**Uncrewed survey boat for multibeam depth mapping**

**Who needs it and why**
- Survey firms and water authorities map lakes, rivers, harbours and reservoirs where a crewed boat is too big or too risky.
- Two people arrive by car, launch from the bank, and let the boat run its lines by itself.
- Dealers fit the sonar, train users and do repairs.

**Goals**
- 120 boats a year; a mid-priced professional tool. Cost matters, but after reliability.
- Top speed 5 m/s. Runs 2 h at top speed, or 4 h at 2 m/s.
- Electric: 33.6 V on full charge, at most 1.3 kW for propulsion.
- Steers, stops and backs off by itself. Radio reach 2 km.
- The operator can look all round; obstacles are sensed 30 m ahead.

**Limits**
- At most 1.8 m long and 0.8 m wide, aerials off.
- 50 kg ready to survey, lifted by one person at each end.
- Draught at most 0.2 m, sonar included.

**What it carries**
- 15 kg of survey instruments.
- Multibeam head: 4.2 kg, 192 x 140 mm, four M6 holes on 70 x 56 mm. Its 143 degree fan must be clear.
- Two GNSS antennas of 170 mm on 5/8-11 studs, at least 1.1 m apart.

**Use and abuse**
- Fresh and coastal water, weed, gravel, strong sun, short chop with 5 g slams.
- Someone will grab an antenna: 100 N sideways.
- It stays afloat with its main compartment flooded.
- One button on deck stops every drive and leaves the radios on.
- Red and green side lights.

**Service**
- Batteries change on the bank.
- Dealers renew worn drive parts with hand tools, without breaking glued joints.

**Design reasoning**

**What the brief asks of the boat**

The draught limit and the lift decide most of the design. My mass estimate is 57 kg, so each end carries 57 x 9.81 / 2 = 280 N. At top speed I allow about 100 N of thrust. Electronics and sonar draw about 130 W all the time. The other cases are 100 N on an antenna, 5 g slams, and 4 N m at the impeller if it picks up weed.

**Floating in 0.2 m with a sonar underneath**

Two slim floats are the usual survey layout. At 150 mm wide, 1.4 m long and three-quarters full, they sink 0.057 / (2 x 0.15 x 1.4 x 0.75) = 0.18 m, which leaves nothing for the sonar. I choose one hull with a flat centre body 228 mm wide and a narrow body on each side, parted by shallow tunnels. Summing its sections gives about 0.10 m on the keel. The centre body holds jet and sonar, and the side bodies resist roll.

The sonar reaches 45 mm below the keel. Set flush, its curved receiver would have its flanks shadowed by the hull's opening. The price is drag: 0.5 x 1000 x 5² x 0.0045 m² x 0.6 = 34 N, a third of the thrust.

**A jet instead of a propeller**

A 100 mm propeller with 10 mm of clearance under the keel would take the draught to about 0.21 m, and would meet the gravel first. A waterjet lies above the keel, with only the end of its nozzle and the lowered bucket behind the transom. One jet needs a steering nozzle and a reverse bucket; two would steer by thrust alone but double the seals, motors and intakes. I take one.

The outlet is 45 mm, or 1,590 mm². At 17 l/s the stream leaves at 10.7 m/s, and thrust at 5 m/s is 17 x (10.7 - 5) = 97 N. The water gains 0.5 x 17 x (10.7² - 5²) = 760 W. At an assumed pump efficiency of 70% that is 1.09 kW at the shaft, or 1.8 N m at 5,800 rpm. The motor is rated for 2 N m and peaks at 4. It drives directly through an Oldham coupling, so there is no reducer.

The grate's six 8.5 mm slots have about 5,200 mm² open, against 4,370 mm² in the pump's bore, so the grate isn't the throat.

**Keeping 0.3 mm at the blade tips**

A 74 mm impeller runs in a 74.6 mm stainless wear ring. The shaft has two ball bearings ahead of the duct and a water-lubricated bush astern. Ring and bearing housing sit in milled seats of one sintered nylon duct. The pump plate alone locates that duct; its sole floats in 2 mm of sealant, so bed and plate never fight. The motor is aligned afterwards by 0.5 mm shims and slots with 2 mm of play each way.

**Steering, reverse and camera**

Full helm is 25 degrees. I estimate 2.3 N m at the nozzle. The rod then pulls 2.3 / (0.032 x cos 25°) = 79 N, and the 18 mm horn, turned 49 degrees, asks 79 x 0.018 x cos 49° = 0.9 N m of a servo that stalls at 4. The bucket's troughs are swept about its own pivot, so water pressure passes through the pivot and the servo meets friction only, an estimated 1.2 N m. Both cranks are 44 mm, so the ratio is 1:1.

The camera's lens module, 18 g at 30 mm, needs 0.005 N m to tilt. Its servo is rated at 0.08. Pan carries no weight moment, and a slip ring lets it turn through 350 degrees.

**Shells for 120 boats a year**

Injection tools of this size don't pay at 120 a year. Carbon laminate would save some 5 kg, but each shell is slow handwork. I form hull, deck, hatch, coaming and foredeck cover from ASA, with 4.5 mm walls on the two large shells, in single-sided tools. Forming asks for draft, rounded edges and routed openings. The deck's skirt laps the hull's rim by 26 mm in a 2.5 mm glue gap that takes up scatter, and ten stops set the height.

ASA grows far more than aluminium. Over half the jet bed, 180 mm x 72e-6 x 40 K = 0.5 mm. A 2 mm layer of elastic adhesive shears by a quarter and lives; a thin rigid joint would not.

**Metal where the loads are**

- Jet pocket and sonar well: laser-cut 5052 sheet, bent, welded and coated.
- Masts: 316 tube of 12.7 and 14 mm with laser-cut feet, welded.
- Shaft, wear ring, bearing housing and antenna posts: turned. The impeller is investment cast, then turned.
- Duct, stator, nozzle, bucket and camera yoke: sintered PA12, since their shapes would each need a costly mould.

The stern handle is an 18 x 2 mm tube with 474 mm between cheeks: 280 x 474 / 4 / 363 mm³ = 91 MPa, against about 240 for 6061-T6. That also covers an uneven split between the two carriers. At the bow a 30 x 6 mm bar inside the fender stands 35 mm clear of the nose, which is the grip.

**Sonar and antennas that hold their alignment**

Sonar head, sound-speed probe and inertial unit share one 10 mm plate on a welded well, located by two dowels. The plate lies 170 mm above the keel, well above the waterline at rest, so its O-ring meets splashes rather than standing pressure. A pole over the side would be simpler, but it flexes between sonar and inertial unit and widens the boat.

The GNSS antennas stand on masts at X 42 and 1,338 mm, 1,296 mm apart. With 100 N at the bow antenna, the moment above the braces is 100 x 257 mm over two legs, 12.9 N m each, or 77 MPa in a 14 x 1.5 mm tube.

**Power, water and wiring**

Two bought 50 Ah packs hold 100 x 28.8 V = 2.88 kWh. They feed a fuse and a contactor. The stop button opens the contactor, which feeds motor and hull servos, and also cuts the camera servos' supply. Radios and bilge pump stay on.

Most of the electronics sit in a bay between two bulkheads. Two looms run outboard of the batteries and enter it through grommets. The GNSS leads come down the masts' port legs into sealed glands. Pressure water from behind the impeller cools the controller, then the motor, and goes overboard.

**Building and opening it**

Pocket and well are bonded and screwed into the hull first. The pump goes in from above, and wear ring and nozzles from astern. Trays, bay, sonar and batteries follow, then the fitted-out deck is set on its stops and glued. Grip bar, fender, cover, masts and antennas come last.

Both batteries lift straight up through the 450 x 420 mm hatch way, with 2 mm to spare outboard. Four screws and the rod links release the stator, and wear ring and impeller then come out astern.

**Check against the brief**

The changes called for below are not yet in the model: it still has the formed ASA shells and the other parts at their full weight.

- Size: met, 1.62 x 0.70 m of 1.8 x 0.8 with aerials off, and 1.64 m long with the reverse bucket down.
- Mass: missed, about 57 kg against 50. The formed shells are the main reason. Before release they must be laid up in carbon despite the handwork, insulated from the aluminium, which would otherwise corrode in salt water. That saves 5 kg, and at least another 2 kg must come off other parts, or about 10 with the full 15 kg of instruments, as those fitted weigh only 7; where 10 could come from is open. Still to be worked out are the parts that give the 2 kg, the laminate's thickness, and new seats for what relies on 4.5 mm of wall: the keel screws' heads, the deck's inserts and the intake grate. Until then the two 7 kg packs are carried separately and fitted afloat, which leaves 57 - 14 = 43 kg to lift, or 51 with all the instruments, still over the limit.
- Lifting: all the instruments make it 65 kg, or 319 N an end. Met for the handle's tube at 104 MPa, and for the grip bar at 22 N m / 314 mm³ = 70 MPa of shear against about 139; the plastic round their screws is to be tested.
- Draught: about 0.15 m by calculation, a little more with the full 15 kg of instruments; to be tested.
- Instruments: 15 kg at 5 g is 736 N on the sonar plate, about 10 MPa against 240; met for the plate's strength, and its holes match the head's 70 x 56 mm.
- 33.6 V: met. 1.3 kW: not shown, as the motor's 1.25 kW rests on the assumed pump efficiency; the controller must be set to cap it.
- 5 m/s: to be tested, as hull drag is an estimate; the sonar leaves 97 - 34 = 63 N for it, to be checked by towing before release.
- 2 h at top speed: (1.25 + 0.13) x 2 = 2.76 kWh of 2.88, so there is no real reserve; a fairing ahead of the sonar head must give one, as larger packs would add mass; then to be tested.
- 4 h at 2 m/s: leaves 590 W for the jet; to be tested.
- Steering and reverse: servo torque is sufficient; stopping is to be tested.
- Radio 2 km and obstacle sensing 30 m: to be tested.
- View all round: pan covers 350 degrees and the lens must see the rest, but mast legs and radar cross the picture, each leg hiding about 4 degrees; a second camera must fill those gaps.
- Sonar fan: met; only the sound-speed probe hangs beside the head, and it ends 6 mm above the projector's face.
- Antenna spacing: met, 1.30 m against 1.1, on 5/8-11 studs.
- 100 N on an antenna: met in the masts' tubes, with 77 MPa in the bow mast's legs and about 106 in the stern braces (268 N x 52.5 mm / 133 mm³), against about 205 for annealed 316. Missed by the whip: gripped 142 mm up, its M6 stud sees 100 x 142 / 10.7 = 1,330 MPa, so it needs a spring base. A rod antenna pulled at the tip can put 100 x 585 / 187 = 313 MPa in its socket's neck, above 240, so that needs a thicker stem. The stern feet, with one screw each, the stub antenna, and the plastic deck under them all are to be tested.
- 5 g slams: to be tested on the whole boat.
- Flooding: the foam gives only 7.7 litres, so the boat relies on the bay staying dry. The open 4 mm breather in its aft bulkhead must first get a valve or membrane; then to be tested.
- Stop button and side lights: met.
- Service: met for batteries, impeller and wear ring; changing shaft seal and bearings through the hatch is to be tried, and the seal's sleeve, set in retaining compound, comes off the shaft only with heat. That breaks a glued joint, so dealers get the shaft as a spare with its sleeve already on, and a worn sleeve then costs a whole shaft.
- Weed, gravel, salt and sun: to be tested. The reverse rod's sliding seal lies below the waterline, so a worn one leaks; a bilge sensor and pump stand behind it.
- Price: not costed; carbon shells will raise it.

design.py (build123d, millimetres) builds the pieces and their assembly, and ends with product, the parts list, where each made piece names the folder of its shop programs. Its other words: bodies: what moves as one, the first standing still; joins: how the copies of a body hold; joints: a tree, each at 0 in the pose drawn; stops: copies that meet at the end of a range; loops: pins that close a linkage; cables: drawn only; order: each copy with the way it comes from, and how far; show: about six seconds of the product at work; bends: pressed aside as the other moves; in_place: wound, tied or threaded where it sits; yearly: how many are made in a year; spec: the ratings, loads, sizes and flows of such a product; drives: what moves each axis; tools: tool points with their payload; balances: it walks, flies, swims or balances. Part 1 of 5:

FILE: design.py
"""Uncrewed multibeam survey boat, 1.6 m: three-body hull, one waterjet with steering nozzle and reverse bucket, sonar well, two masts."""

import functools
import math
from bisect import bisect

from build123d import *


# The boat's own frame: X forward from the aft end of the fender, Y to port, Z up from the keel.
KEEL = 45  # the sonar reaches this far below the keel
BOAT = Pos(0, 0, KEEL)
SIDES = (-1, 1)  # starboard, port
UP = (Align.CENTER, Align.CENTER, Align.MIN)
DOWN = (Align.CENTER, Align.CENTER, Align.MAX)
FLIP, FORWARD, AFT, TO_PORT, TO_STARBOARD = Rot(180, 0, 0), Rot(0, 90, 0), Rot(0, -90, 0), Rot(-90, 0, 0), Rot(90, 0, 0)  # where z points
CUT = Mode.SUBTRACT
CLEAR = {2: 2.4, 3: 3.4, 4: 4.5, 5: 5.5, 6: 6.6, 8: 9}  # clearance holes

# ---- Shell
WALL = 4.5
BOND = 0.15  # glue line between pieces that lie on each other
ELASTIC = 2  # bed of polyurethane adhesive under the aluminium in the hull, and round the bulkheads
FLOOR, BEDDED = WALL + BOND, WALL + ELASTIC
SKIRT_Z, GUNWALE_Z = 160, 186  # the deck's skirt laps over the hull's rim, behind the fender
LAP_GAP = 2.5  # for the adhesive between skirt and rim, which takes up the scatter of both mouldings
STOP_L, STOP_W, STOP_H = 70, 8, 10  # stops in the skirt land on the hull's rim, and set the lap
STOPS_ALONG, STOPS_ACROSS = (-1000, -620, -245, 270), 150
TRANSOM, HALF_BEAM, QUARTER_R = 38, 312, 38
BOW_X, BOW_ANGLE = 1130, 21  # where the sides turn in, and by how much
BOW_SLOPE = math.tan(math.radians(BOW_ANGLE))
# corners of the skirt and of the fender, and their radii: the fender stands 35 clear of the blunter nose, as a grip
PLAN, FENDER_PLAN = ([(TRANSOM, HALF_BEAM, QUARTER_R), (BOW_X, HALF_BEAM, 1100), (x, HALF_BEAM - (x - BOW_X) * BOW_SLOPE, r), (nose, 0, nose_r)]
                     for x, r, nose, nose_r in ((1490, 90, 1537, 300), (1505, 130, 1581, 200)))
BAND_DRAFT = 0.02
DECK_KNUCKLE, HULL_KNUCKLE = 202, 156
DECK_LEAN = (0.16, 0.14, 0.45, 0.95)  # transom, side, bow quarter, nose: run over rise
HULL_LEAN = (0.025, 0.04, 0.28, 0.25)
EDGE = 11  # shoulders and chines are rounded over this width
MIDBODY = 850
# x, keel z, keel half width, y and z where the tunnel's sides would meet, side keel's inner y, z and outer y
LINES = [
    (MIDBODY + 2, 0, 114, 174, 62, 232, 2, 262),
    (1000, 0, 88, 164, 84, 224, 18, 254),
    (1150, 0, 50, 138, 110, 202, 50, 232),
    (1300, 0, 22, 104, 124, 168, 80, 198),
    (1400, 3, 15, 84, 124, 146, 100, 176),
    (1460, 29, 15, 74, 122, 136, 111, 166),
    (1500, 76, 15, 70, 124, 132, 118, 162),
    (1535, 114, 15, 68, 128, 130, 124, 160),
    (1580, 128, 15, 68, 132, 130, 130, 160),
]
BILGE = 0.7  # slope from the side keels to the topsides, aft
# x, crown z, shoulder y and z
CROWN = [(10, 337, 301, 272), (276, 350, 300, 282), (810, 362, 294, 318), (950, 370, 292, 328), (1060, 377, 282, 331), (1180, 374, 252, 326),
         (1260, 367, 222, 317), (1300, 355, 208, 309), (1350, 323, 192, 295), (1408, 286, 175, 275), (1450, 277, 166, 263), (1590, 246, 150, 226)]
DECK_X, DECK_Z, DECK_RISE = 62, 289, 3.35  # the flat of the deck passes through here and climbs forward
DECK_SLOPE = math.tan(math.radians(DECK_RISE))
STEP_X, STEP_SLOPE = 858, 0.5  # the foredeck steps up
RAMP_X, RAMP_Z, RAMP_RISE, RAMP_HALF, RAMP_TOP = 41, 222, 23, 152, 190  # the well between the stern corners
RAMP_SLOPE = math.tan(math.radians(RAMP_RISE))
RAMP = Pos(RAMP_X, 0, RAMP_Z) * Rot(0, -RAMP_RISE, 0)

# ---- Hatch
HATCH_AFT, HATCH_FORE, HATCH_HALF, SEAM = 279, 810, 272, 1.5
HATCH_WALL = 2.5
HUMP_Z, HUMP_TOP, HUMP_FOOT = 340, (482, 745, 100), (335, 800, 165)  # aft end, fore end, half width
HATCH_X = (HATCH_AFT + HATCH_FORE) / 2
COAMING_WALL, COAMING_LAP = 3, 24  # the frame under the hatch, with gutter and rim
FRAME_TAPE = 1.1  # acrylic foam tape lets frame and hatch grow apart in the sun
GUTTER_DEPTH, GUTTER_W, RIM_W, GUTTER_SLOPE = 14, 9, 15, 1
WAY_L, WAY_W, WAY_R = 450, 420, 30
FRAME_T, FRAME_R, FRAME_LIP = 1.5, 2, 22
FRAME_PLAN = [(-241, 226, 44), (263, 226, 20), (263, 186, 6), (241, 170, 10)]  # its lugs lie under the latches
FRAME_FLANGES = [(216, 276, (0, 180)), (163, 430, (90, 270))]  # distance from the middle, length, sides
FRAME_RELIEF = 8  # each flange ends in a round relief
FINGER_NOTCH = (HATCH_FORE - 1, 0, 27, 70, 10)  # three fingers reach down into the gutter and under the hatch

# ---- Foredeck cover
COVER_WALL, BUTYL = 2.5, 0.5  # the bedding under it, as pressed
COVER_PLAN = [(868, 0, 150), (900, 122, 90), (1022, 176, 24), (1036, 266, 14), (1215, 232, 500), (1408, 112, 6), (1340, 50, 40)]
COVER_TOP = COVER_WALL + BUTYL
COVER_WAY = [(950, 100, 30), (1012, 150, 30), (1284, 150, 12)]  # the opening under it lies over every screw of the shelf's units
BROW_X, BROW_Z, BROW_HALF = 1300, 369, 48
COVER_SCREWS = [(934, 70), (1035, 166), (1180, 172), (1310, 84), (1366, 114)]  # port side

# ---- Deck gear
FENDER_W, FENDER_H, FENDER_WALL = 38, 46, 4
GRIP_T, GRIP_H, GRIP_Z, GRIP_START = 6, 30, 168, 212  # a bar in the fender's back carries the bow
GRIP_PLATES, GRIP_SCREW_Z = (237, 307), 176  # along the bow quarter
HINGE_X, HINGE_Y, HINGE_LIFT, HINGE_W, LEAF, HATCH_SWING = 278, 178, 5, 24, 3, 95
FIXED_HOLES, STRAP_HOLES = [(-16, -6), (-16, 6)], [(54, 0), (74, 0)]
LATCH_X, LATCH_Y, LATCH_TURN, LATCH_STUD = 826, 205, 105, 20
LATCH_REACH, LATCH_HANDLE, LATCH_WING, LATCH_RAMP = 23, 36, 50, 11  # its wing spans 50 deg and rises 3 mm, at 11 deg
GUTTER_DRAIN, NIPPLE_NECK = (291, -100), 3.4
SEAL_W, SEAL_T, SEAL_SHUT = 8, 6, 4  # soft closed-cell foam of 10 kPa on the coaming's rim, free and squeezed
SEAL_INSET = (RIM_W - SEAL_W) / 2
RIM_DROP = HATCH_WALL + FRAME_TAPE + FRAME_T + SEAL_SHUT - FLOOR
PANEL_T, PANEL_LIFT, GASKET_T, SPACER_D = 2, 2, 3, 8  # spacers set the squeeze of the foam gasket
PANEL_PLAN = [(-58, 128, 90), (178, 128, 16)]  # along the ramp
SERVICE_WAY = (95, 0, 100, 184, 16)  # the opening over the pump
PANEL_SCREWS = [(x, y) for x in (28, 162) for y in (-110, 0, 110)] + [(95, -110), (95, 110)]
CHEEK_Y, CHEEK_T, BAR_X, HANDLE_Z, HANDLE_D, HANDLE_WALL = 245, 16, 13, 263, 18, 2
TRANSOM_X = TRANSOM + 1.26  # the deck's transom at its knuckle
CHEEK_SCREWS = (209, 227)  # heights
LUG_R, EYE_D, EYE_DROP = 15, 6, 17  # a lashing eye under the bar
LIGHT_X, LIGHT_Y, LIGHT_TURN, LIGHT_L, LIGHT_R, LIGHT_SUNK = 1105, 236, 11, 144, 16, 4
LED, LED_WAY = (50, 8, 4), 11  # the lead's plug passes through cover and deck
STEM, STEM_HOLE, STEM_L = 16, 16.5, 26  # all deck sockets are M16 x 1.5
WEDGE_D, WEDGE_T = 30, 5
ROD_X, ROD_Y, ROD_D, ROD_L = 86, 242, 20, 475
SOCKET_D, SOCKET_L, SOCKET_STEM, SOCKET_BORE, SOCKET_THREAD = 25, 110, 21, 10, 19  # the bore passes an SMA plug
JACK_COLLAR, JACK_STUD, JACK_D, JACK_PITCH = 3, 10, 15.875, 25.4 / 24  # N connector, 5/8-24 UNEF
WHIP_AT, STUB_AT, WHIP_BASE_L = (942, -216), (920, 216), 45
SWITCH_AT, CAP_AT = (897, -225), (984, -225)
BOW_GLAND, STERN_GLAND = (1190, 112), (240, 240)
SKIN_AT, SKIN_D, SKIN_STEM = (80, 174), 22, 16  # the bilge pump's outlet, inside the port stern corner

# ---- Masts
HOOP_D, BRACE_D, TUBE_WALL, HOOP_R, BRACE_R = 14, 12.7, 1.5, 50, 26
PLATE = 4  # feet and platforms
BAR_Z, BAR_HALF, HOOP_SPARE = 585, 75, 12
# x of the hoop's feet, of the braces' feet and of the top bar, y of the feet, length of the legs to the knee, z of the braces, x of the antenna
MASTS = {"bow": (1117, 1240, 1272, 180, 185, 467, 1338), "stern": (197, 118, 135, 214, 220, 470, 42)}
FOOT_D, FOOT_SCREW, FOOT_SOCKET, VENT = 46, 15, 14.6, 5
STERN_FOOT_W, STERN_SCREW = 22, 20
BACKING_L, BACKING_W, BACKING_T = 46, 16, 6
DOUBLER_PLAN = [(-16, -36, 5), (140, -36, 5), (140, -16, 5), (30, 13, 20), (-16, 13, 8)]  # from the port rod antenna
PLATFORM_W, PLATFORM_Z = 72, BAR_Z + HOOP_D / 2 + PLATE
SIDE_PLATE_T, SIDE_PLATE_Z = 2, (318, 492)
BASE_D, BASE_T, COLLAR_D, COLLAR_H, BASE_FLOOR = 64, 8, 30, 28, 12
POST_D, POST_L = 20, 85
STUD_D, STUD_PITCH, STUD_L = 15.875, 25.4 / 11, 18  # 5/8-11 UNC, the survey antenna's standard
GNSS_D, GNSS_H, GNSS_PLUG = 170, 62, 42
RADAR_X, RADAR, RADAR_SCREW = 1297, (14, 70, 80), 27

# ---- Camera
CAMERA_X, CAMERA_Z, CAMERA_SEAT = 1110, 399, 381
DOME_D, DOME_WALL, DOME_FLANGE, DOME_SEAT = 105, 2.5, 120, -12  # heights from the dome's centre
RING_D, RING_T, RING_SCREW_R, RING_SCREWS = 140, 3, 65, 6
DOME_GROOVE = (110, 2.5, 1.6)  # mean diameter, width and depth, for the O-ring
CUP_D, CUP_WALL, CUP_FLOOR, YOKE_FOOT = 104, 2.5, -56, -50
SLIP_BORE, SLIP_D, SLIP_L, SLIP_Z = 30, 56, 24, -76  # the slip ring lies round the yoke's stem, over the pan servo
PIT_D, PIT_FLOOR, PIT_CABLE, PIT_WAY = 50, -94, (0, -16), 15  # the way passes the leads' plugs
EYE_R, YOKE_HALF, EAR, EAR_GAP = 42, 28, 5, 0.2
MODULE, MODULE_X, LENS_D, MODULE_SCREWS = 20, 30, 12, [(-7.5, -7.5), (7.5, 7.5)]
# length, width and height of the case, output from its end, depth and thickness of the tabs, holes
MICRO_SERVO = (23, 12, 24, 6, 8, 2, [(-8.5, 0), (19.5, 0)])
MICRO_HORN, MICRO_HOLES = 5, [(0, -7), (0, 7)]

JET_Z = 64
JET = Pos(0, 0, JET_Z)
POCKET_X, POCKET_HALF, POCKET_Z, POCKET_WALL, POCKET_R, POCKET_LAP = 150, 84, 166, 2, 16, 20
NOTCH, NOTCH_R = [(POCKET_HALF, 96), (68, 156)], 5  # half widths and heights in the transom: for the nozzles, and for the raised bucket
TRANSOM_INSIDE, HEEL_R = 51, 8  # at the hull's knuckle; where the pocket's frame turns from transom to bottom
BED_T, BED_END, BED_HALF = 6, 414, 78
BED_SCREWS = [(x, side * y) for x, y in ((174, 90), (282, 67), (360, 67)) for side in SIDES]
PUMP_X, BED_Z = POCKET_X + BED_T, BEDDED + BED_T  # the fore face of the pump plate, the top of the bed
SOLE_Z = BED_Z + ELASTIC  # the pump plate alone places the duct, whose sole lies in sealant
WELD_FIT = 0.1
CORD, GROOVE_W, GROOVE_DEPTH = 3, 4, 2.3  # face seals: squeezed 23 %, the groove 77 % full
FLANGE_SEAL = [(-44.7, 18, 20), (-28, 46.5, 8), (27, 46.5, 8), (59.5, 0, 8)]  # up and across from the axis, outside screws and cooling tap
FLANGE, FLANGE_T, FLANGE_SCREWS = (88, 94, 26), 8, [(y, z) for y in (-40, 40) for z in (-23, 23)]
RING_X, RING_L, RING_OD, BORE = 147, 43, 80, 74.6  # wear ring
RING_KEY, RING_KEY_DEPTH = 8, 1.5  # a tab of the pump plate stands in this keyway, and keeps the ring from turning
PRINT_FIT, RING_SEAT = 0.3, RING_OD + 0.05
COOLING_Z, OUTLET, DRAIN_OUTLET, PLUG_AT, VENT_AT = 50, (-30, 150), (-56, 140), (-66, 21), (68, 148)
VENT_THREAD, VENT_PITCH, VENT_FLATS = 12, 1.5, 16  # M12 x 1.5: the whole hull breathes through this vent
BARB_D, BARB_L, BARB_BORE = 7, 14, 4
DUCT_WALL, DUCT_FOOT = 3.5, 6
# the passage: x and z of its floor and roof, and how square its section is
PASSAGE = [(190, JET_Z - BORE / 2, 190, JET_Z + BORE / 2, 2), (204, 25.5, 218, 95, 2.2), (216, 21.5, 251, 74, 2.6), (225, 15, 290, 42, 3.4), (230, 8, 336, 10, 4.4), (232, 1, 350, 1, 5)]
GRATE_X, GRATE_L, GRATE_W, GRATE_T, GRATE_SLOTS, GRATE_PITCH = 282, 136, 108, 5, 6, 12.8
GRATE_SCREWS = [(x, y) for x in (-58, 0, 58) for y in (-45, 45)]
IMPELLER_X, IMPELLER_D, HUB_D, HUB_L, NOSE_D, BLADES, BLADE_ARC, BLADE_RISE = 153, 74, 30, 38, 22, 3, 100, 20
ROOT_R = 1.2
VANE_TWIST = [(RING_X - 1, -24), (135, -7), (122, 0)]  # x and angle: the vanes meet a swirl of 43 deg and turn it straight
KEY_X, KEY_L, KEY, KEY_DEPTH = 172, 20, 3, 1.8  # DIN 6885
HOUSING_X, HOUSING_D, HOUSING_L, SPIGOT_D, SPIGOT_L, HOUSING_SCREW_R, CAP_T, CAP_L = 302, 54, 24, 32, 10, 21, 3, 39
BEARING, LIP_SEAL, CHAMBER_D = (10, 26, 8), (14, 22, 7), 21
TRACK_L, SPIGOT_SEAT = 20, SPIGOT_D + 0.05  # the lip runs on a hardened sleeve
O_GROOVE = (29, -7, -4.2)  # root diameter, from, to
SHAFT_X, SHAFT_END, JOURNAL_D, THREAD_X, SHAFT_D = 126, 347, 6, 139, 12
BUSH_D, BUSH_L, BUSH_BORE = 10, 12, 6.15
COUPLING_X, COUPLING_L, COUPLING_D, SET_SCREWS = 332, 33, 30, [(338, 4.5), (359, 3.5)]  # x, and the flat's distance from the axis
MOTOR_X, MOTOR_L, MOTOR_D, JACKET_D, MOTOR_SHAFT, MOTOR_SCREW_R, MOTOR_PILOT = 374, 74, 63, 70, 8, 15, 18
MOUNT_T, MOUNT_R, MOUNT_W, MOUNT_TOP, MOUNT_FOOT = 3, 4, 96, 30, 38
MOUNT_X, MOUNT_Y, MOUNT_PITCH = 22.5, 40, 15  # a pair of screws on each side of the foot
MOUNT_SCREWS = [(MOUNT_X + i * MOUNT_PITCH / 2, j * MOUNT_Y) for i in SIDES for j in SIDES]
MOUNT_PLAY = 2  # each way: slots across the foot and shims under it bring the motor in line with the pump
SHIM_L, SHIM_W, SHIM_T = 29, 14, 0.5  # the leaves that are not needed under the foot lie on it, so the screws' grip stays the same
NOZZLE_X, NOZZLE_D, NOZZLE_WALL, VANES = 68, 45, 3, 5
STEER_X, STEER_EAR, STEER_L, STEER_SWING = 74, 36.7, 52, 25
BUCKET_X, BUCKET_DROP, BUCKET_HALF, BUCKET_WALL, BUCKET_SWING, CRANK_ANGLE = 94, 40, 59, 3, 70, 55  # its pivot lies under the jet's axis
LIP_R, TROUGH_AT, TROUGH_Y, TROUGH_R = 102, 94, 29.5, 30  # from the pivot: the lips, and the middle of each trough's arc
SCOOP_FROM, SCOOP_TO, ARM_FROM, RIB_ARC, RIB_H = -2, 43, 20, 2, 4  # angles up from astern, lowered
LIP_BEAD, ARM_ROOT_R = 9, 8  # each arm runs on a radius into a bead along the trough's outer lip
WING_T, AXLE_D = 6, 16  # the stator's wing carries the bucket
PIVOT_D, PIVOT_L, PIVOT_FLANGE, PIVOT_T, PIVOT_BORE = 7, EAR + 2 * EAR_GAP, 12, 1.5, 4.2
ARM, TILLER_ARM, STEER_ARM = 44, 32, 18  # the bucket's crank and the horns' outer hole; the tiller; the horns' inner hole
ROD_SPAN, PUSHROD_D, LINK_W, LINK_L, LINK_THREAD = 168, 3, 8, 22, 12
STEER_ROD_Z, REVERSE_ROD_Y = JET_Z + 60, -70
BOOT_D, BOOT_GRIP, BOOT_L, BOOT_FOLDS = 16, 2.6, 48, 6
SERVO = (40, 20, 38, 10, 11, 2.5, [(x, y) for x in (-14, 34) for y in (-5, 5)])  # the standard size, holes 48 x 10
HORN = 6

# ---- Sonar
WELL_X, WELL_L, WELL_W, WELL_R, WELL_Z, WELL_WALL, WELL_FLANGE = 570, 204, 160, 20, 170, 2, 24
WELL_SCREWS = [(x, y) for x in (-116, 116) for y in (-55, 55)] + [(0, -94), (0, 94)]
FOOT_SCREWS = [(i * x, j * y) for x, y in ((116, 45), (55, 94)) for i in SIDES for j in SIDES]
MOUTH_PLAY = 2  # the hull's bottom closes the well round head and probe
WELL_DOWELS, DOWEL, DOWEL_SEAT = [(-116, 0), (116, 0)], 5, 4.97
LID_T, RIM_T, IMU_TAP, IMU_DRILL = 10, 8, 6.6, 7.8
SONAR_AFT, SONAR_FORE, SONAR_NECK, SONAR_PLUG = 473, 665, -28, 22
SONAR_W, RECEIVER_L, RECEIVER_W, RECEIVER_R = 104, 46, 140, 20
SONAR_SCREWS = [(SONAR_NECK + x, y) for x in (-35, 35) for y in (-28, 28)]
PROBE_AT, PROBE_D, PROBE_COLLAR = (-50, -66), 20, 24

BULKHEAD_X, BULKHEAD_T, BULKHEAD_FOOT = (838, 1290), 4, 12
PORT_Z, PORT_D, PORT_HOLE, PORT_FLANGE = 247, 115, 125, 140  # from the hatch, a hand reaches the bay's plugs and fuses
LIMBER_AT, LIMBER_D = (40, 17), 12
BREATHER_AT, BREATHER_D = (100, 318), 4  # high in each bulkhead, it lets bay and bow breathe to the hull's vent
TRANSIT_Y, TRANSIT_Z, TRANSIT_D, TRANSIT_BORE = 268, 176, 38, 30
TIE_X, TIE_D, TIE_LIFT = (400, 590, 780), 28, 18  # the looms lie on the side foam, clear of the batteries
BEARER_X, BEARER_T, BEARER_Y, TRAY_Z, TRAY_SCREW_Y = (205, 367, 425, 695), 10, (108, 236), 72, (124, 220)
TRAY, SHELF_T, TRAY_R, TRAY_LIP = 2, 2.5, 3, 30
TRAY_TOP, TRAY_Y, TRAY_W = TRAY_Z + TRAY, sum(BEARER_Y) / 2, BEARER_Y[1] - BEARER_Y[0]
BATTERY_X, BATTERY, STRAP_X, STRAP_W, STRAP_T = 560, (320, 100, 135), (-70, 70), 25, 1.5
SHELF_Z, SHELF_W, SHELF_SCREWS, SHELF_SCREW_Z = 150, 320, (-110, 0, 110), 20
SHELF_FLANGE, SHELF_RELIEF, RELIEF_R = 16, 8, 2  # its long edges are folded down against slamming, and its corners notched
TOE_T, TOE_R, TOE_LAP = 1.5, 2, 8  # the three units that reach under the deck slide their aft ears under a strip
SIDE_FOAM, SIDE_FOAM_AT, BOW_FOAM, BOW_FOAM_Z = (580, 56, 90), (520, 297.3, 107), (90, 260, 80), 225
BOARD_AT, BOARD, BOARD_R, BOARD_HOLES, STANDOFF = (1226, -70), (96, 150, 1.6), 3, [(x, y) for x in (-43, 43) for y in (-70, 0, 70)], 8
BOARD_PLUGS = {name: (x, y) for x, row in (
    (-40, (("supply", -55), ("sonar converter", -36), ("computer converter", -18), ("contactor", 14), ("bilge pump", 36), ("bilge", 57))),
    (40, (("stop", -57), ("starboard light", -44), ("port light", -31), ("radar", -15), ("camera", 14))), (0, (("autopilot", 68),))) for name, y in row}
BILGE_AT = (428, -55)
BILGE_PUMP_AT, BILGE_PUMP_D, BILGE_PUMP_H, BILGE_BARB = (420, 79), 42, 64, 10
UNIT_EAR, UNIT_BASE, PLUG_D, PLUG_H = 11, 2.5, 10, 8
UNITS = {  # x, y, z, turn, length, width, height, sockets
    "Motor controller": (325, -TRAY_Y, TRAY_TOP, 90, 104, 60, 38, 10),
    "Contactor": (238, -TRAY_Y, TRAY_TOP, 90, 64, 46, 58, 3),
    "Servo supply": (278, -TRAY_Y, TRAY_TOP, 90, 64, 26, 20, 5),
    "Combiner": (325, TRAY_Y, TRAY_TOP, 90, 104, 60, 32, 8),
    "Main fuse": (238, TRAY_Y, TRAY_TOP, 90, 64, 46, 30, 2),
    "Inertial unit": (632, 0, WELL_Z + LID_T, 90, 80, 70, 48, 1),
    "Survey computer": (950, -92, SHELF_Z, 0, 150, 120, 48, 4),
    "Radio": (950, 10, SHELF_Z, 0, 150, 56, 26, 5),
    "Radio bridge": (950, 102, SHELF_Z, 0, 150, 100, 30, 4),
    "Sonar converter": (1106, -120, SHELF_Z, 0, 96, 64, 26, 2),
    "Computer converter": (1106, -42, SHELF_Z, 0, 96, 64, 26, 3),
    "Autopilot": (1106, 36, SHELF_Z, 0, 96, 52, 20, 10),
    "RTK receiver": (1106, 114, SHELF_Z, 0, 96, 70, 26, 5),
    "Ethernet switch": (1224, 88, SHELF_Z, 90, 92, 64, 24, 8),
}

# ---- Standard parts: head diameter and height, across flats and height, outside and thickness
HEADS = {"ISO4762": {2: (3.8, 2), 3: (5.5, 3), 4: (7, 4), 5: (8.5, 5), 6: (10, 6), 8: (13, 8)}, "ISO7380": {3: (5.7, 1.65), 4: (7.6, 2.2), 5: (9.5, 2.75)},
         "ISO10642": {4: (9, 2.48)}, "TAPPING": {2.2: (4.2, 1.83), 3.5: (6.6, 2.9)}}
NUTS = {"ISO4032": {3: (5.5, 2.4)}, "ISO10511": {4: (7, 5), 8: (13, 9.2)}, "ISO4035": {16: (24, 8)}}
WASHERS = {4: (4.3, 9, 0.8), 5: (5.3, 10, 1), 8: (8.4, 16, 1.6)}
PILOT = {2.2: 1.7, 3.5: 2.7}
CLINCH_HOLE = 5.4  # M4


# ==== Surfaces

def deck_z(x):
    return DECK_Z + (x - DECK_X) * DECK_SLOPE


def on_deck(x, y, lift=0.0):
    """A place on the flat of the deck, its z along the deck's normal."""
    return Pos(x, y, deck_z(x)) * Rot(0, -DECK_RISE, 0) * Pos(0, 0, lift)


def fair(rows, x, level_start=False):
    """The row at x of a table of offsets, on curves that pass through the given rows and never overshoot them."""
    rates = [[(v - u) / (b[0] - a[0]) for u, v in zip(a, b)] for a, b in zip(rows, rows[1:])]
    first = [1] + [0] * (len(rows[0]) - 1) if level_start else rates[0]
    slopes = [first, *([2 * p * q / (p + q) if p * q > 0 else 0 for p, q in zip(a, b)] for a, b in zip(rates, rates[1:])), rates[-1]]
    k = min(max(bisect([r[0] for r in rows], x) - 1, 0), len(rows) - 2)
    h = rows[k + 1][0] - rows[k][0]
    t = (x - rows[k][0]) / h
    return [(1 + 2 * t) * (1 - t) ** 2 * a + t * (1 - t) ** 2 * h * p + t * t * (3 - 2 * t) * b + t * t * (t - 1) * h * q
            for a, b, p, q in zip(rows[k], rows[k + 1], slopes[k], slopes[k + 1])][1:]


def eased(corners, reaches):
    """A line through corners, each rounded over its reach: the start, three control points a corner, the end."""
    line = [corners[0]]
    for before, p, after, reach in zip(corners, corners[1:], corners[2:], reaches):
        a, b = (tuple(u + (v - u) * reach / math.dist(p, q) for u, v in zip(p, q)) for q in (before, after))
        line += [a, p, b]
    return line + [corners[-1]]


def mirrored(port):
    return [(-y, z) for y, z in reversed(port[1:])] + port[1:]


def height(line, y):
    """The height of an eased line at y."""
    k = min(max(bisect([p[0] for p in line], y) - 1, 0), len(line) - 2)
    if k % 3 == 0:
        (y0, z0), (y1, z1) = line[k:k + 2]
        return z0 + (z1 - z0) * (y - y0) / (y1 - y0)
    (y0, z0), (y1, z1), (y2, z2) = line[k - k % 3 + 1:k - k % 3 + 4]
    t = (y - y0) / (y1 - y0 + math.sqrt((y1 - y0) ** 2 + (y0 - 2 * y1 + y2) * (y - y0)))
    return (1 - t) ** 2 * z0 + 2 * t * (1 - t) * z1 + t * t * z2


def bottom_line(x):
    """The M of the bottom at x."""
    keel, half, top_y, top_z, inner, side_z, outer = fair(LINES, max(x, LINES[0][0]), level_start=True)
    roof = [(y + 0.62 * (top_y - y), z + 0.62 * (top_z - z)) for y, z in ((half, keel), (inner, side_z))]
    bilge = BILGE * min(1, (1580 - x) / 400)
    corners = [(0, keel), (half, keel), *roof, (inner, side_z), (outer, side_z), (outer + 90, side_z + 90 * bilge + 3)]
    return mirrored(eased(corners, (12, 0.46 * math.dist(*roof), 0.46 * math.dist(*roof), 12, 12)))


def well_line(x):
    """The section of the well between the stern corners at x."""
    floor, deck = RAMP_Z + (x - RAMP_X) * RAMP_SLOPE, deck_z(x) - 2
    lip = (deck + floor + math.hypot(deck - floor, 8)) / 2
    return mirrored(eased([(0, floor), (RAMP_HALF, floor), (RAMP_TOP, lip), (RAMP_TOP + 60, lip + 12)], (22, 13)))


def roof_line(_=0):
    """The side view of the deck's flat and of the step up to the foredeck."""
    step = (STEP_X, deck_z(STEP_X))
    return eased([(0, deck_z(0)), step, (STEP_X + 130, step[1] + 130 * STEP_SLOPE), (1600, 420)], (14, 5))


def crown_z(x, y):
    top, half, shoulder = fair(CROWN, x)
    return top - (top - shoulder) * (y / half) ** 2


def crown_line(x):
    reach = 1.4 * fair(CROWN, x)[1]
    return [(reach * k / 6, crown_z(x, reach * k / 6)) for k in range(-6, 7)]


def top_z(x, y):
    return min(crown_z(x, y), height(roof_line(), x), height(well_line(x), y))


def bottom_z(x, y):
    return height(bottom_line(x), y)


def normal_of(surface, x, y, step=1):
    return Vector(surface(x - step, y) - surface(x + step, y), surface(x, y - step) - surface(x, y + step), 2 * step).normalized()


def on_top(x, y, lift=0.0):
    """A place on the deck, its z along the normal there."""
    normal = normal_of(top_z, x, y)
    return Plane((x, y, top_z(x, y)), x_dir=(normal.Z, 0, -normal.X), z_dir=normal).offset(lift).location


def station(line, x, lift):
    """The points of line(x) on the surface that runs parallel to it, lift higher."""
    here, aft, fore = ([Vector(s, *p) for p in line(s)] for s in (x, x - 1, x + 1))
    chords = [b - a for a, b in zip(here, here[1:])]
    points = []
    for p, a, f, before, after in zip(here, aft, fore, chords[:1] + chords, chords + chords[-1:]):
        run = f - a
        m, n = run.cross(before).normalized(), run.cross(after).normalized()
        step = (m + n) * (lift / (1 + m.dot(n)))
        points.append(p + step - run * (step.X / run.X))
    return points


def rib(points, closed_at, spline=False):
    """A closed section: an eased line or a spline, shut at the height closed_at."""
    if spline:
        edges = [Edge.make_spline(points, parameters=list(range(len(points))))]
    else:
        edges = [Edge.make_line(*points[k:k + 2]) if k % 3 == 0 else Edge.make_bezier(*points[k:k + 3]) for k in range(len(points) - 1) if k % 3 < 2]
    ends = [points[-1], Vector(points[-1].X, points[-1].Y, closed_at), Vector(points[0].X, points[0].Y, closed_at), points[0]]
    return Wire(edges + [Edge.make_line(a, b) for a, b in zip(ends, ends[1:])])


def beside(points, by):
    """An open polyline moved to its left."""
    lefts = [Vector(a[1] - b[1], b[0] - a[0]).normalized() for a, b in zip(points, points[1:])]
    steps = [(m + n) * (by / (1 + m.dot(n))) for m, n in zip(lefts[:1] + lefts, lefts + lefts[-1:])]
    return [(p[0] + s.X, p[1] + s.Y) for p, s in zip(points, steps)]


def arcs_and_lines(corners, z=0.0):
    """The edges of a closed outline through corners (x, y, radius)."""
    arcs = []
    for before, (x, y, r), after in zip(corners[-1:] + corners[:-1], corners, corners[1:] + corners[:1]):
        p = Vector(x, y, z)
        u, v = ((Vector(q[0], q[1], z) - p).normalized() for q in (before, after))
        half = math.radians(u.get_angle(v)) / 2
        arcs.append((p + u * (r / math.tan(half)), p + (u + v).normalized() * (r / math.sin(half) - r), p + v * (r / math.tan(half))))
    return [edge for a, b in zip(arcs, arcs[1:] + arcs[:1]) for edge in (Edge.make_three_point_arc(*a), Edge.make_line(a[2], b[0]))]


def rounded(corners, z=0.0):
    return Wire(arcs_and_lines(corners, z))


def oblong(x, y, length, width, r, z=0.0):
    return rounded([(x + i * length / 2, y + j * width / 2, r) for i, j in ((-1, -1), (1, -1), (1, 1), (-1, 1))], z)


def both_sides(port):
    """All corners of a symmetric outline, anticlockwise, from those of its port half, aft to fore."""
    return [(x, -y, r) for x, y, r in port] + [c for c in reversed(port[port[0][1] == 0:]) if c[1]]


def sheer(z, grow=0.0, more=(0, 0, 0, 0), plan=PLAN):
    """The edges of the skirt's plan at height z, grown all round, and by more at transom, side, bow quarter and nose."""
    corners = both_sides(plan)
    moves = [grow + more[k] for k in (0, 1, 2, 3, 3, 2, 1)]
    normals = [Vector(b[1] - a[1], a[0] - b[0]).normalized() for a, b in zip(corners[-1:] + corners[:-1], corners)]
    moved = []
    for (x, y, r), m, n, a, b in zip(corners, normals, normals[1:] + normals[:1], moves, moves[1:] + moves[:1]):
        cross = m.X * n.Y - m.Y * n.X
        moved.append((x + (a * n.Y - b * m.Y) / cross, y + (b * m.X - a * n.X) / cross, r + grow))
    return arcs_and_lines(moved, z)


RIM_INSET = WALL + LAP_GAP + BAND_DRAFT * (GUNWALE_Z - SKIRT_Z)  # from the skirt's plan to the outside of the hull's rim
RING_STEPS = (8, 16, 14, 8, 16, 3, 32, 3, 16, 8, 14, 16, 8, 112)  # ribs on each edge of the plan


@functools.cache
def wall_ribs(way):
    """Ribs round the walls of the deck (way 1) or hull (way -1): up the band, over the knuckle, along the wall and round the edge into top or bottom."""
    rim, knuckle, leans, surface = (SKIRT_Z, DECK_KNUCKLE, DECK_LEAN, top_z) if way > 0 else (GUNWALE_Z, HULL_KNUCKLE, HULL_LEAN, bottom_z)
    grow = 0 if way > 0 else -RIM_INSET
    band = BAND_DRAFT * (abs(knuckle - rim) - 6)
    turn = [band + 6 * math.tan((math.atan(lean) + math.atan(BAND_DRAFT)) / 2) for lean in leans]
    levels = [sheer(rim, grow), sheer(knuckle - 6 * way, grow - band), sheer(knuckle, grow, [-t for t in turn]),
              sheer(knuckle + 50 * way, grow, [-t - 50 * lean for t, lean in zip(turn, leans)])]
    columns = [[level[k] @ (i / steps) for level in levels] for k, steps in enumerate(RING_STEPS) for i in range(steps)]
    corners = []
    for *_, a, b in columns:
        low, high = 0.0, 4.0
        for _ in range(22):
            p = a + (b - a) * ((low + high) / 2)
            low, high = ((low + high) / 2, high) if way * (surface(p.X, p.Y) - p.Z) > 0 else (low, (low + high) / 2)
        corners.append(p)
    ribs = []
    for k, (column, corner) in enumerate(zip(columns, corners)):
        after = corners[(k + 1) % len(corners)]
        run = (after - corner).normalized() + (corner - corners[k - 1]).normalized()
        down = column[2] - column[3]
        down = (down - run * (down.dot(run) / run.dot(run))).normalized()
        over = normal_of(surface, corner.X, corner.Y, 4).cross(run).normalized()
        on = []
        for reach, lift in ((EDGE, -0.6), (EDGE + 9, 1.5)):
            p = corner + over * reach
            on.append(Vector(p.X, p.Y, surface(p.X, p.Y)) + normal_of(surface, p.X, p.Y) * (way * lift))
        start, middle = corner + down * (EDGE + 2), corner + down * 2.5
        ribs.append([*column[:3], *(start * (1 - t) ** 2 + middle * (2 * t * (1 - t)) + on[0] * t * t for t in (0, 0.2, 0.4, 0.6, 0.8, 1)), on[1]])
    return ribs


def walls(way, depth, past=0):
    """The walls of deck or hull as a solid, depth under their surface, and drawn on past the rim."""
    ribs, moved = wall_ribs(way), []
    for k, points in enumerate(ribs):
        chords = [(b - a).normalized() for a, b in zip(points, points[1:])]
        line = []
        for p, left, right, before, after in zip(points, ribs[k - 1], ribs[(k + 1) % len(ribs)], chords[:1] + chords, chords + chords[-1:]):
            run = (p - left).normalized() + (right - p).normalized()
            m, n = run.cross(before).normalized(), run.cross(after).normalized()
            line.append(p - (m + n) * (way * depth / (1 + m.dot(n))))
        foot = line[0] - chords[0] * past
        moved.append([Vector(foot.X, foot.Y, points[0].Z - way * past), *line[1:], Vector(line[-1].X, line[-1].Y, 190 + 220 * way)])
    cuts = [sum(RING_STEPS[:k]) + i for k, steps in enumerate(RING_STEPS) for i in range(0, steps, 16)] + [len(moved)]
    return Solid.make_loft([Wire([Edge.make_spline([line[ring] for line in (moved + moved)[a:b + 1]], parameters=list(range(b - a + 1)))
                                  for a, b in zip(cuts, cuts[1:])]) for ring in range(len(moved[0]))], ruled=True)


def hollowed(outer, inner, rim):
    """The wall between two bodies that both end at the height rim."""
    lids = [min(body.faces().filter_by(Plane.XY), key=lambda f: abs(f.center().Z - rim)) for body in (outer, inner)]
    faces = [f for body in (outer, inner) for f in body.faces() if f not in lids]
    return Solid(Shell([*faces, Face(lids[0].outer_wire(), [lids[1].outer_wire()])]))


@functools.cache
def bottom(depth):
    """All above the bottom, from depth inside its outer surface."""
    ribs = [rib(station(bottom_line, x, depth), 300) for x in (*range(MIDBODY, 1360, 30), *range(1360, 1576, 12))]
    return Solid.extrude(Face(ribs[0]), (20 - MIDBODY, 0, 0)) + Solid.make_loft(ribs)


@functools.cache
def turtle(depth):
    """All under the crowned top, from which the flat of the deck is cut."""
    return Solid.make_loft([rib(station(crown_line, x, -depth), 90, spline=True) for x in (*range(20, 1220, 40), *range(1220, 1581, 20))])


@functools.cache
def roof(depth):
    side_view = Pos(0, 500) * Rot(0, 0, -90) * Face(rib(station(roof_line, 0, -depth), 100))
    return turtle(depth) & Solid.extrude(side_view, (0, -1000, 0))


@functools.cache
def hull_body(depth, past=0):
    """The hull as a solid, depth under its outer surface."""
    return bottom(depth) & walls(-1, depth, past)


@functools.cache
def deck_body(depth, past=0):
    """The deck as a solid, depth under its outer surface."""
    well = Solid.make_loft([rib(station(well_line, x, -depth), 400) for x in range(24, 265, 15)])
    return (roof(depth) - well) & walls(1, depth, past)


def flat_top(depth):
    """All under the deck's flat and its two facets, about the hatch."""
    plane = on_deck(HATCH_X, 0, -depth)
    return turtle(depth) & plane * Solid.make_box(HATCH_FORE - HATCH_AFT + 160, 2 * HALF_BEAM + 20, 120, Plane(((HATCH_AFT - HATCH_FORE) / 2 - 80, -HALF_BEAM - 10, -120)))


def mound(length, width, r, slope, tall, depth):
    """A boss with its flat top at z = 0 and sloping sides, depth under its surface."""
    grow = [-depth * math.tan(math.atan(slope) / 2) + h / slope for h in (0, tall)]
    return Solid.make_loft([oblong(0, 0, length + 2 * g, width + 2 * g, r + g, -depth - h) for g, h in zip(grow, (0, tall))], ruled=True)


def hatch_body(depth):
    rings = [oblong((aft + fore) / 2, 0, fore - aft - 0.2 * depth, 2 * half - 0.5 * depth, r, z - depth)
             for (aft, fore, half), z, r in ((HUMP_TOP, HUMP_Z, 70), (HUMP_FOOT, HUMP_Z - 38, 110))]
    return flat_top(depth) + Solid.make_loft(rings, ruled=True)


def coaming_body(depth):
    """The frame under the hatch as a solid: it follows the deck's underside, and a gutter runs round its rim."""
    inner = on_deck(HATCH_X, 0, -FLOOR - RIM_DROP) * mound(WAY_L + 2 * RIM_W, WAY_W + 2 * RIM_W, WAY_R + RIM_W, GUTTER_SLOPE, 30, depth)
    grow = RIM_W + GUTTER_W + (GUTTER_DEPTH - RIM_DROP) / GUTTER_SLOPE
    trough = on_deck(HATCH_X, 0, -FLOOR - GUTTER_DEPTH) * FLIP * mound(WAY_L + 2 * grow, WAY_W + 2 * grow, WAY_R + grow, GUTTER_SLOPE, 20, -depth)
    return flat_top(FLOOR + depth) - (trough - inner)


def cover_body(depth):
    """The foredeck cover as a solid, depth under its outer surface; it lies on the deck's crown."""
    brow = Pos(BROW_X - 60, 0, BROW_Z + 3) * Rot(0, 3, 0) * mound(120, 2 * BROW_HALF, 30, 1.1, 60, depth)
    r = RING_D / 2 + 1 - 0.414 * depth
    return roof(depth - COVER_TOP) + brow + Pos(CAMERA_X, 0, CAMERA_SEAT - depth - 15) * Solid.make_cone(r + 15, r, 15)


def hatch_outline(grow=0.0, z=0.0):
    return oblong(HATCH_X, 0, HATCH_FORE - HATCH_AFT + 2 * grow, 2 * (HATCH_HALF + grow), 14 + grow, z)


def upright(outline, tall):
    return Solid.extrude(Face(outline), (0, 0, tall))


# ==== Features, for use inside a BuildPart

HERE = Location()


def barrel(d, z0, z1, *places, mode=Mode.ADD):
    """A cylinder along the z of each place."""
    with Locations(*[place * Pos(0, 0, z0) for place in places or [HERE]]):
        Cylinder(d / 2, z1 - z0, align=UP, mode=mode)


def drilled(d, depth, *places):
    barrel(d, -depth, 1, *places, mode=CUT)


def block(x0, x1, y0, y1, z0, z1, place=HERE, mode=Mode.ADD):
    with Locations(place * Pos((x0 + x1) / 2, (y0 + y1) / 2, (z0 + z1) / 2)):
        Box(abs(x1 - x0), abs(y1 - y0), abs(z1 - z0), mode=mode)


def slab(outline, z0, z1, place=HERE, mode=Mode.ADD):
    """Extrudes an outline that lies in XY."""
    add(place * Pos(0, 0, z0) * upright(outline, z1 - z0), mode=mode)


def spun(profile, place=HERE, mode=Mode.ADD):
    """Revolves points (radius, z) about the z of a place."""
    add(place * Solid.revolve(Face(Wire.make_polygon([(r, 0, z) for r, z in profile])), 360, Axis.Z), mode=mode)


def countersunk(size, depth, *places):
    head = HEADS["ISO10642"][size][0]
    for place in places:
        spun([(0, 1), (head / 2 + 1, 1), (CLEAR[size] / 2, (CLEAR[size] - head) / 2), (CLEAR[size] / 2, -depth - 1), (0, -depth - 1)], place, CUT)


def grooved(path, place):
    """Sinks the groove for a face seal along the z of a place."""
    add(place * Solid.extrude(Face(path.offset_2d(GROOVE_W / 2), [path.offset_2d(-GROOVE_W / 2)]), (0, 0, GROOVE_DEPTH)), mode=CUT)


def hexagon(flats):
    return Wire.make_polygon([Vector(flats / math.sqrt(3), 0).rotate(Axis.Z, 60 * k) for k in range(6)])


def spots(points, z=0.0, place=HERE):
    return [place * Pos(x, y, z) for x, y in points]


def circle_of(radius, count, start=0):
    return [(radius * math.cos(a), radius * math.sin(a)) for k in range(count) for a in [math.radians(start + 360 * k / count)]]


def lifted(places, z, turn=HERE):
    return [place * Pos(0, 0, z) * turn for place in places]


def way_of(place):
    return Plane(place).z_dir


# ==== Places

def on_jet(x):
    return Pos(x, 0, JET_Z) * FORWARD


def on_skirt(side, along, z):
    """A place on the skirt's plan, its x outward. along counts forward from where the side turns in."""
    return Pos(BOW_X, side * HALF_BEAM, z) * Rot(0, 0, -side * BOW_ANGLE * (along > 0)) * Pos(along, 0, 0) * Rot(0, 0, 90 * side)


def plumb(x, y):
    """An upright place on the deck, its x downhill, and the deck's slope there."""
    normal = normal_of(top_z, x, y)
    return Pos(x, y, top_z(x, y)) * Rot(0, 0, math.degrees(math.atan2(normal.Y, normal.X))), math.degrees(math.acos(normal.Z))


def wedge_pair(x, y):
    place, slope = plumb(x, y)
    return [place, place * Pos(0, 0, -(WALL + 0.15) / math.cos(math.radians(slope))) * Rot(0, 180, 0)]


def feet(mast, brace=False):
    """Where a mast's feet lie on the deck, x toward their screws."""
    x, y = MASTS[mast][brace], MASTS[mast][3]
    if mast == "bow":
        return [on_top(x, side * y, COVER_TOP) * Rot(0, 0, 0 if brace else 90) for side in SIDES]
    return [on_deck(x, side * y) * Rot(0, 0, 180 * brace) for side in SIDES]


def hoop_frame(mast):
    """A hoop's plane (x to port, y up its legs), its half width and its height in that plane."""
    start = (feet(mast)[1] * Pos(0, 0, PLATE)).position
    run = Vector(MASTS[mast][2] - start.X, 0, BAR_Z - start.Z)
    return Plane((start.X, 0, start.Z), x_dir=(0, 1, 0), z_dir=Vector(0, 1, 0).cross(run)), start.Y, run.length


def hoop_corners(mast):
    _, half, tall = hoop_frame(mast)
    port = [(BAR_HALF, tall), (half, MASTS[mast][4]), (half, -HOOP_SPARE)]
    return [(-x, y) for x, y in reversed(port)] + port


def brace_frame(mast, side=1):
    """A brace's place (z up its leg, x toward the hoop), and in it the point and direction of the hoop's leg where they meet."""
    hoop, half, _ = hoop_frame(mast)
    foot = (feet(mast, True)[1] * Pos(0, 0, PLATE if mast == "stern" else 2.3)).position
    place = Pos(foot.X, side * half, foot.Z) * (Rot(0, -DECK_RISE, 0) if mast == "stern" else Rot(0, 0, 180))
    meet = hoop.from_local_coords((side * half, (MASTS[mast][5] - hoop.origin.Z) / hoop.y_dir.Z, 0))
    local = Plane(place).to_local_coords
    return place, local(meet), local(meet + hoop.y_dir) - local(meet)


def unit_place(name):
    x, y, z, turn = UNITS[name][:4]
    return Pos(x, y, z) * Rot(0, 0, turn)


def unit_holes(name):
    length, width = UNITS[name][4:6]
    return [(i * (length + UNIT_EAR) / 2, y) for i in SIDES[name in TOED_UNITS:] for y in ((0,) if width < 70 else (10 - width / 2, width / 2 - 10))]


def unit_sockets(name):
    length, width, _, count = UNITS[name][4:]
    rows = (0,) if count < 6 else (-width / 4, width / 4)
    across = count // len(rows)
    return [((k - (across - 1) / 2) * (length - 12) / across, y) for y in rows for k in range(across)]


def unit_screws(names):
    return [place for name in names for place in spots(unit_holes(name), UNIT_BASE, unit_place(name))]


HINGES = [on_deck(HINGE_X, side * HINGE_Y) for side in SIDES]
LATCHES = [on_deck(LATCH_X, side * LATCH_Y) for side in SIDES]
FIXED_SCREWS, STRAP_SCREWS = ([place for hinge in HINGES for place in spots(holes, 0, hinge)] for holes in (FIXED_HOLES, STRAP_HOLES))
COAMING = on_deck(HATCH_X, 0, -FLOOR)
HATCH_FRAME = on_deck(HATCH_X, 0, -HATCH_WALL - FRAME_TAPE) * FLIP
FRAME_HOLES = [tuple((HATCH_FRAME.inverse() * place).position)[:2] for place in STRAP_SCREWS]
NIPPLE = on_deck(*GUTTER_DRAIN, -FLOOR - GUTTER_DEPTH - NIPPLE_NECK) * FLIP
COVER_HOLES = [on_top(x, side * y) for side in SIDES for x, y in COVER_SCREWS]
PANEL_HOLES = spots(PANEL_SCREWS, 0, RAMP)
CHEEK_HOLES = [Pos(TRANSOM_X + DECK_LEAN[0] * (z - DECK_KNUCKLE), 0, z) * Rot(0, 90 + math.degrees(math.atan(DECK_LEAN[0])), 0) for z in CHEEK_SCREWS]
HANDLE_HOLES = [Pos(0, side * CHEEK_Y, 0) * place for side in SIDES for place in CHEEK_HOLES]
LIGHTS = [on_top(LIGHT_X, side * LIGHT_Y, COVER_TOP) * Rot(0, 0, -side * LIGHT_TURN) for side in SIDES]
WEDGES = wedge_pair(*WHIP_AT) + wedge_pair(*STUB_AT)
ROD_SEATS, WHIP_SEATS = [on_deck(ROD_X, side * ROD_Y) for side in SIDES], lifted(WEDGES[::2], WEDGE_T)
SWITCH, CHARGE_CAP = on_top(*SWITCH_AT), on_top(*CAP_AT)
GLANDS = [on_top(*BOW_GLAND, COVER_TOP), on_top(*STERN_GLAND)]
SKIN_FITTING = on_top(*SKIN_AT)
DECK_STOPS = [place * Pos(LAP_GAP - RIM_INSET - BOND, 0, BOND) * TO_STARBOARD for side in SIDES
              for place in (*(on_skirt(side, along, GUNWALE_Z) for along in STOPS_ALONG), Pos(TRANSOM, side * STOPS_ACROSS, GUNWALE_Z) * Rot(0, 0, 180))]
GRIP_SEATS = [on_skirt(side, along, GRIP_SCREW_Z) * FORWARD * Rot(0, 0, 90) for side in SIDES for along in GRIP_PLATES]
GRIP_HOLES = [seat * Pos(i * FOOT_SCREW, 0, 0) for seat in GRIP_SEATS for i in SIDES]
BOW_FEET, STERN_FEET = feet("bow") + feet("bow", True), feet("stern") + feet("stern", True)
BOW_MAST_HOLES = [foot * Pos(i * FOOT_SCREW, 0, 0) for foot in BOW_FEET for i in SIDES]
STERN_MAST_HOLES = [foot * Pos(STERN_SCREW, 0, 0) for foot in STERN_FEET]
DOUBLER_TAPS = spots([tuple((ROD_SEATS[1].inverse() * place).position)[:2] for place in STERN_MAST_HOLES[1::2]], BACKING_T)
PLATFORMS = [Pos(mast[6], 0, PLATFORM_Z) for mast in MASTS.values()]
ANTENNAS = [place * Pos(0, 0, BASE_FLOOR + POST_L) * Rot(0, 0, turn) for place, turn in zip(PLATFORMS, (150, 30))]
RADAR_PLACE = Pos(RADAR_X, 0, PLATFORM_Z - PLATE)

CAMERA = Pos(CAMERA_X, 0, CAMERA_Z)
PAN_SERVO = Pos(0, 0, PIT_FLOOR + MICRO_SERVO[4])

TILT_SERVO = Pos(0, YOKE_HALF - MICRO_HORN, 0) * TO_PORT * Rot(0, 0, 180)
TILT_PIVOT = Pos(0, EAR_GAP - YOKE_HALF, 0) * TO_STARBOARD
MODULE_PLACE = Pos(MODULE_X, 0, 0) * FORWARD
RING_HOLES = spots(circle_of(RING_SCREW_R, RING_SCREWS), DOME_SEAT + DOME_WALL)

FLANGE_HOLES = [Pos(PUMP_X, y, JET_Z + z) * AFT for y, z in FLANGE_SCREWS]
HOUSING_HOLES = circle_of(HOUSING_SCREW_R, 4, 45)
MOTOR_HOLES = circle_of(MOTOR_SCREW_R, 4, 45)
GRATE = Pos(GRATE_X, 0, BEDDED) * FLIP
MOUNT_Z = BED_Z + MOUNT_PLAY
MOUNT = Pos(MOTOR_X, 0, MOUNT_Z)
SHIM_PACKS = [[MOUNT * Pos(MOUNT_X, side * MOUNT_Y, z + k * SHIM_T) for k in range(round(MOUNT_PLAY / SHIM_T)) for side in SIDES] for z in (-MOUNT_PLAY, MOUNT_T)]  # under the foot, on it
NOZZLE = Pos(STEER_X, 0, JET_Z)
AXLE = Pos(BUCKET_X, 0, JET_Z - BUCKET_DROP)
BUCKET = AXLE * Rot(0, BUCKET_SWING, 0)
PIVOTS = [*(NOZZLE * turn * Pos(0, 0, STEER_EAR - EAR_GAP) for turn in (HERE, FLIP)),
          *(AXLE * turn * Pos(0, 0, BUCKET_HALF - EAR_GAP) for turn in (TO_STARBOARD, TO_PORT))]
TILLER = Pos(0, TILLER_ARM, STEER_ROD_Z - JET_Z - LINK_W / 2)
CRANK = Pos(0, REVERSE_ROD_Y + LINK_W / 2, 0) * TO_STARBOARD * Rot(0, 0, CRANK_ANGLE + BUCKET_SWING) * Pos(ARM, 0, 0)
CRANK_RISE = ARM * math.sin(math.radians(CRANK_ANGLE))
SERVOS = [Pos(STEER_X + ROD_SPAN, TILLER_ARM + STEER_ARM, STEER_ROD_Z - LINK_W / 2 - HORN),
          AXLE * Pos(ROD_SPAN, REVERSE_ROD_Y + LINK_W / 2 + HORN, 2 * CRANK_RISE) * TO_STARBOARD]
HORNS = [SERVOS[0] * Rot(0, 0, -90), SERVOS[1] * Rot(0, 0, -CRANK_ANGLE)]
# steering aft and fore, reverse aft and fore
BALLS = lifted([NOZZLE * TILLER, HORNS[0] * Pos(STEER_ARM, 0, HORN), BUCKET * CRANK, HORNS[1] * Pos(ARM, 0, HORN)], LINK_W / 2)
LINKS = [Pos(ball.position) * turn * Rot(0, 0, end) for ball, turn, end in zip(BALLS, (HERE, HERE, TO_STARBOARD, TO_STARBOARD), (0, 180, 0, 180))]
BOOTS = [Pos(PUMP_X, ball.position.Y, ball.position.Z) * FORWARD for ball in BALLS[::2]]
COOLING_BARB = Pos(PUMP_X + FLANGE_T + 4, 0, JET_Z + COOLING_Z) * FORWARD
OUTLETS = [Pos(PUMP_X, y, z) * FORWARD for y, z in (OUTLET, DRAIN_OUTLET)]
DUCT_FEET = spots(GRATE_SCREWS, BEDDED - SOLE_Z, GRATE)
DUCT_FACE, DUCT_SOLE = on_jet(PUMP_X) * Rot(0, 0, 180), Pos(GRATE_X, 0, SOLE_Z)
PLUG, HULL_VENT = (Pos(POCKET_X, *spot) * AFT for spot in (PLUG_AT, VENT_AT))
MOTOR_BARBS = [Pos(-JACKET_D / 2, 0, z) * AFT for z in (18, MOTOR_L - 28)]
MOTOR_LEADS = [Pos(-MOTOR_D / 2 - 8, y, MOTOR_L - 8) * AFT for y in (-15, -5, 5, 15)]

LID = Pos(WELL_X, 0, WELL_Z)
WELL_FOOT = Pos(WELL_X, 0, BEDDED)
KEEL_HOLES = lifted(spots(BED_SCREWS) + spots(FOOT_SCREWS, -BEDDED, WELL_FOOT), 0, FLIP)
BEARERS = [Pos(x, 0, 0) * Rot(0, 0, 90 - 90 * side) for side in SIDES for x in BEARER_X]
DRIVE_TRAY_X = sum(BEARER_X[:2]) / 2
BATTERY_TRAYS = [Pos(BATTERY_X, side * TRAY_Y, TRAY_Z) * Rot(0, 0, 90 - 90 * side) for side in SIDES]
BATTERY_Y = (BATTERY[1] - TRAY_W) / 2  # from the tray's middle
BATTERIES = [Pos(BATTERY_X, side * (TRAY_Y + BATTERY_Y), TRAY_TOP) for side in SIDES]
BATTERY_POLES = [(-130, -20), (-130, 20)]
SHELF_AFT, SHELF_FORE = BULKHEAD_X[0] + BULKHEAD_T, BULKHEAD_X[1]
SHELF_HOLES = [Pos(x, y, SHELF_Z + SHELF_SCREW_Z) * turn for x, turn in ((SHELF_AFT, FORWARD), (SHELF_FORE, AFT)) for y in SHELF_SCREWS]
TRANSITS = [Pos(BULKHEAD_X[0], side * TRANSIT_Y, TRANSIT_Z) * FORWARD for side in SIDES]
INSPECTION_PORT, LIMBER = (Pos(BULKHEAD_X[0], *spot) * AFT for spot in ((0, PORT_Z), LIMBER_AT))
BILGE_PUMP = Pos(*BILGE_PUMP_AT, FLOOR)
PUMP_OUTLET = Pos(-BILGE_PUMP_D / 2, 0, 26) * AFT
SIDE_FOAMS = [Pos(SIDE_FOAM_AT[0], side * SIDE_FOAM_AT[1], SIDE_FOAM_AT[2]) * Rot(-side * math.degrees(math.atan(HULL_LEAN[1])), 0, 0) * Pos(0, -side * SIDE_FOAM[1] / 2, 0) for side in SIDES]
TIES = [spots([(x - SIDE_FOAM_AT[0], 0) for x in TIE_X], SIDE_FOAM[2] / 2, foam) for foam in SIDE_FOAMS]
BOARD_PLACE = Pos(*BOARD_AT, SHELF_Z - SHELF_T + STANDOFF)
TRAY_UNITS, SHELF_UNITS = ([name for name, unit in UNITS.items() if unit[2] == z] for z in (TRAY_TOP, SHELF_Z))
TOED_UNITS = [name for name in SHELF_UNITS if UNITS[name][0] <= COVER_WAY[0][0]]


# ==== Shell

def notch_plan():
    return oblong(POCKET_X - 100, 0, 200, 2 * POCKET_HALF, 8)


def grate_outline(grow=0.0):
    return oblong(0, 0, GRATE_L + 2 * grow, GRATE_W + 2 * grow, 8 + grow)


def well_outline(grow=0.0):
    return oblong(0, 0, WELL_L + 2 * grow, WELL_W + 2 * grow, WELL_R + grow)


def well_mouth():
    """The hull's opening for sonar head and probe, about the well's middle."""
    aft, fore, step = SONAR_AFT - WELL_X - MOUTH_PLAY, SONAR_FORE - WELL_X + MOUTH_PLAY, SONAR_FORE - WELL_X - RECEIVER_L - MOUTH_PLAY
    body, receiver, bay = (width / 2 + MOUTH_PLAY for width in (SONAR_W, RECEIVER_W, PROBE_D))
    x, y = PROBE_AT
    corners = both_sides([(aft, body, 14), (step, body, 6), (step, receiver, 8), (fore, receiver, RECEIVER_R + MOUTH_PLAY)])
    return rounded([corners[0], (x - bay, -body, 6), (x - bay, y - bay, 11), (x + bay, y - bay, 11), (x + bay, -body, 6), *corners[1:]])


def way_outline(grow=0.0):
    return oblong(0, 0, WAY_L + 2 * grow, WAY_W + 2 * grow, WAY_R + grow)


def coaming_outline():
    return oblong(0, 0, HATCH_FORE - HATCH_AFT + 2 * COAMING_LAP, 2 * HATCH_HALF + 16, 25)


HULL_GRIP_HOLES = lifted(GRIP_HOLES, -RIM_INSET)


def make_lower_hull():
    with BuildPart() as hull:
        add(hollowed(hull_body(0), hull_body(WALL), GUNWALE_Z))
        slab(notch_plan(), -5, 30, mode=CUT)  # jet pocket
        for half, top in NOTCH:
            slab(oblong(0, top / 2, 2 * half, top, NOTCH_R), 0, 70, Plane.YZ.location, CUT)
        slab(grate_outline(1), -5, 20, Pos(GRATE_X, 0, 0), CUT)  # intake
        slab(well_mouth(), -5, 20, Pos(WELL_X, 0, 0), CUT)
        countersunk(4, WALL, *KEEL_HOLES)
        drilled(CLEAR[5], WALL + 2, *HULL_GRIP_HOLES)
    return hull.part


# each hole's diameter, and its places on the outer face
DECK_HOLES = [(CLEAR[4], FIXED_SCREWS), (CLEAR[8], LATCHES), (5, COVER_HOLES + PANEL_HOLES), (CLEAR[5], lifted(BOW_MAST_HOLES, -COVER_TOP) + STERN_MAST_HOLES),
              (CLEAR[5], lifted(HANDLE_HOLES, 0, FLIP) + GRIP_HOLES), (STEM_HOLE, [SWITCH, CHARGE_CAP, GLANDS[1], *ROD_SEATS, SKIN_FITTING]),
              (LED_WAY, lifted(LIGHTS, -COVER_TOP)), (19, [on_top(*WHIP_AT), on_top(*STUB_AT)])]
COVER_DRILLING = [(CLEAR[4], lifted(COVER_HOLES, COVER_TOP)), (CLEAR[5], BOW_MAST_HOLES), (STEM_HOLE, GLANDS[:1]), (LED_WAY, LIGHTS)]
COAMING_HOLES = [(d, COAMING.inverse() * place) for d, places in ((CLEAR[4], lifted(FIXED_SCREWS, -FLOOR)), (CLEAR[8], lifted(LATCHES, -FLOOR)), (6, lifted([NIPPLE], -NIPPLE_NECK, FLIP))) for place in places]


def hatch_opening():
    return (Face(hatch_outline(SEAM)) + Face(oblong(*FINGER_NOTCH))).face().outer_wire()
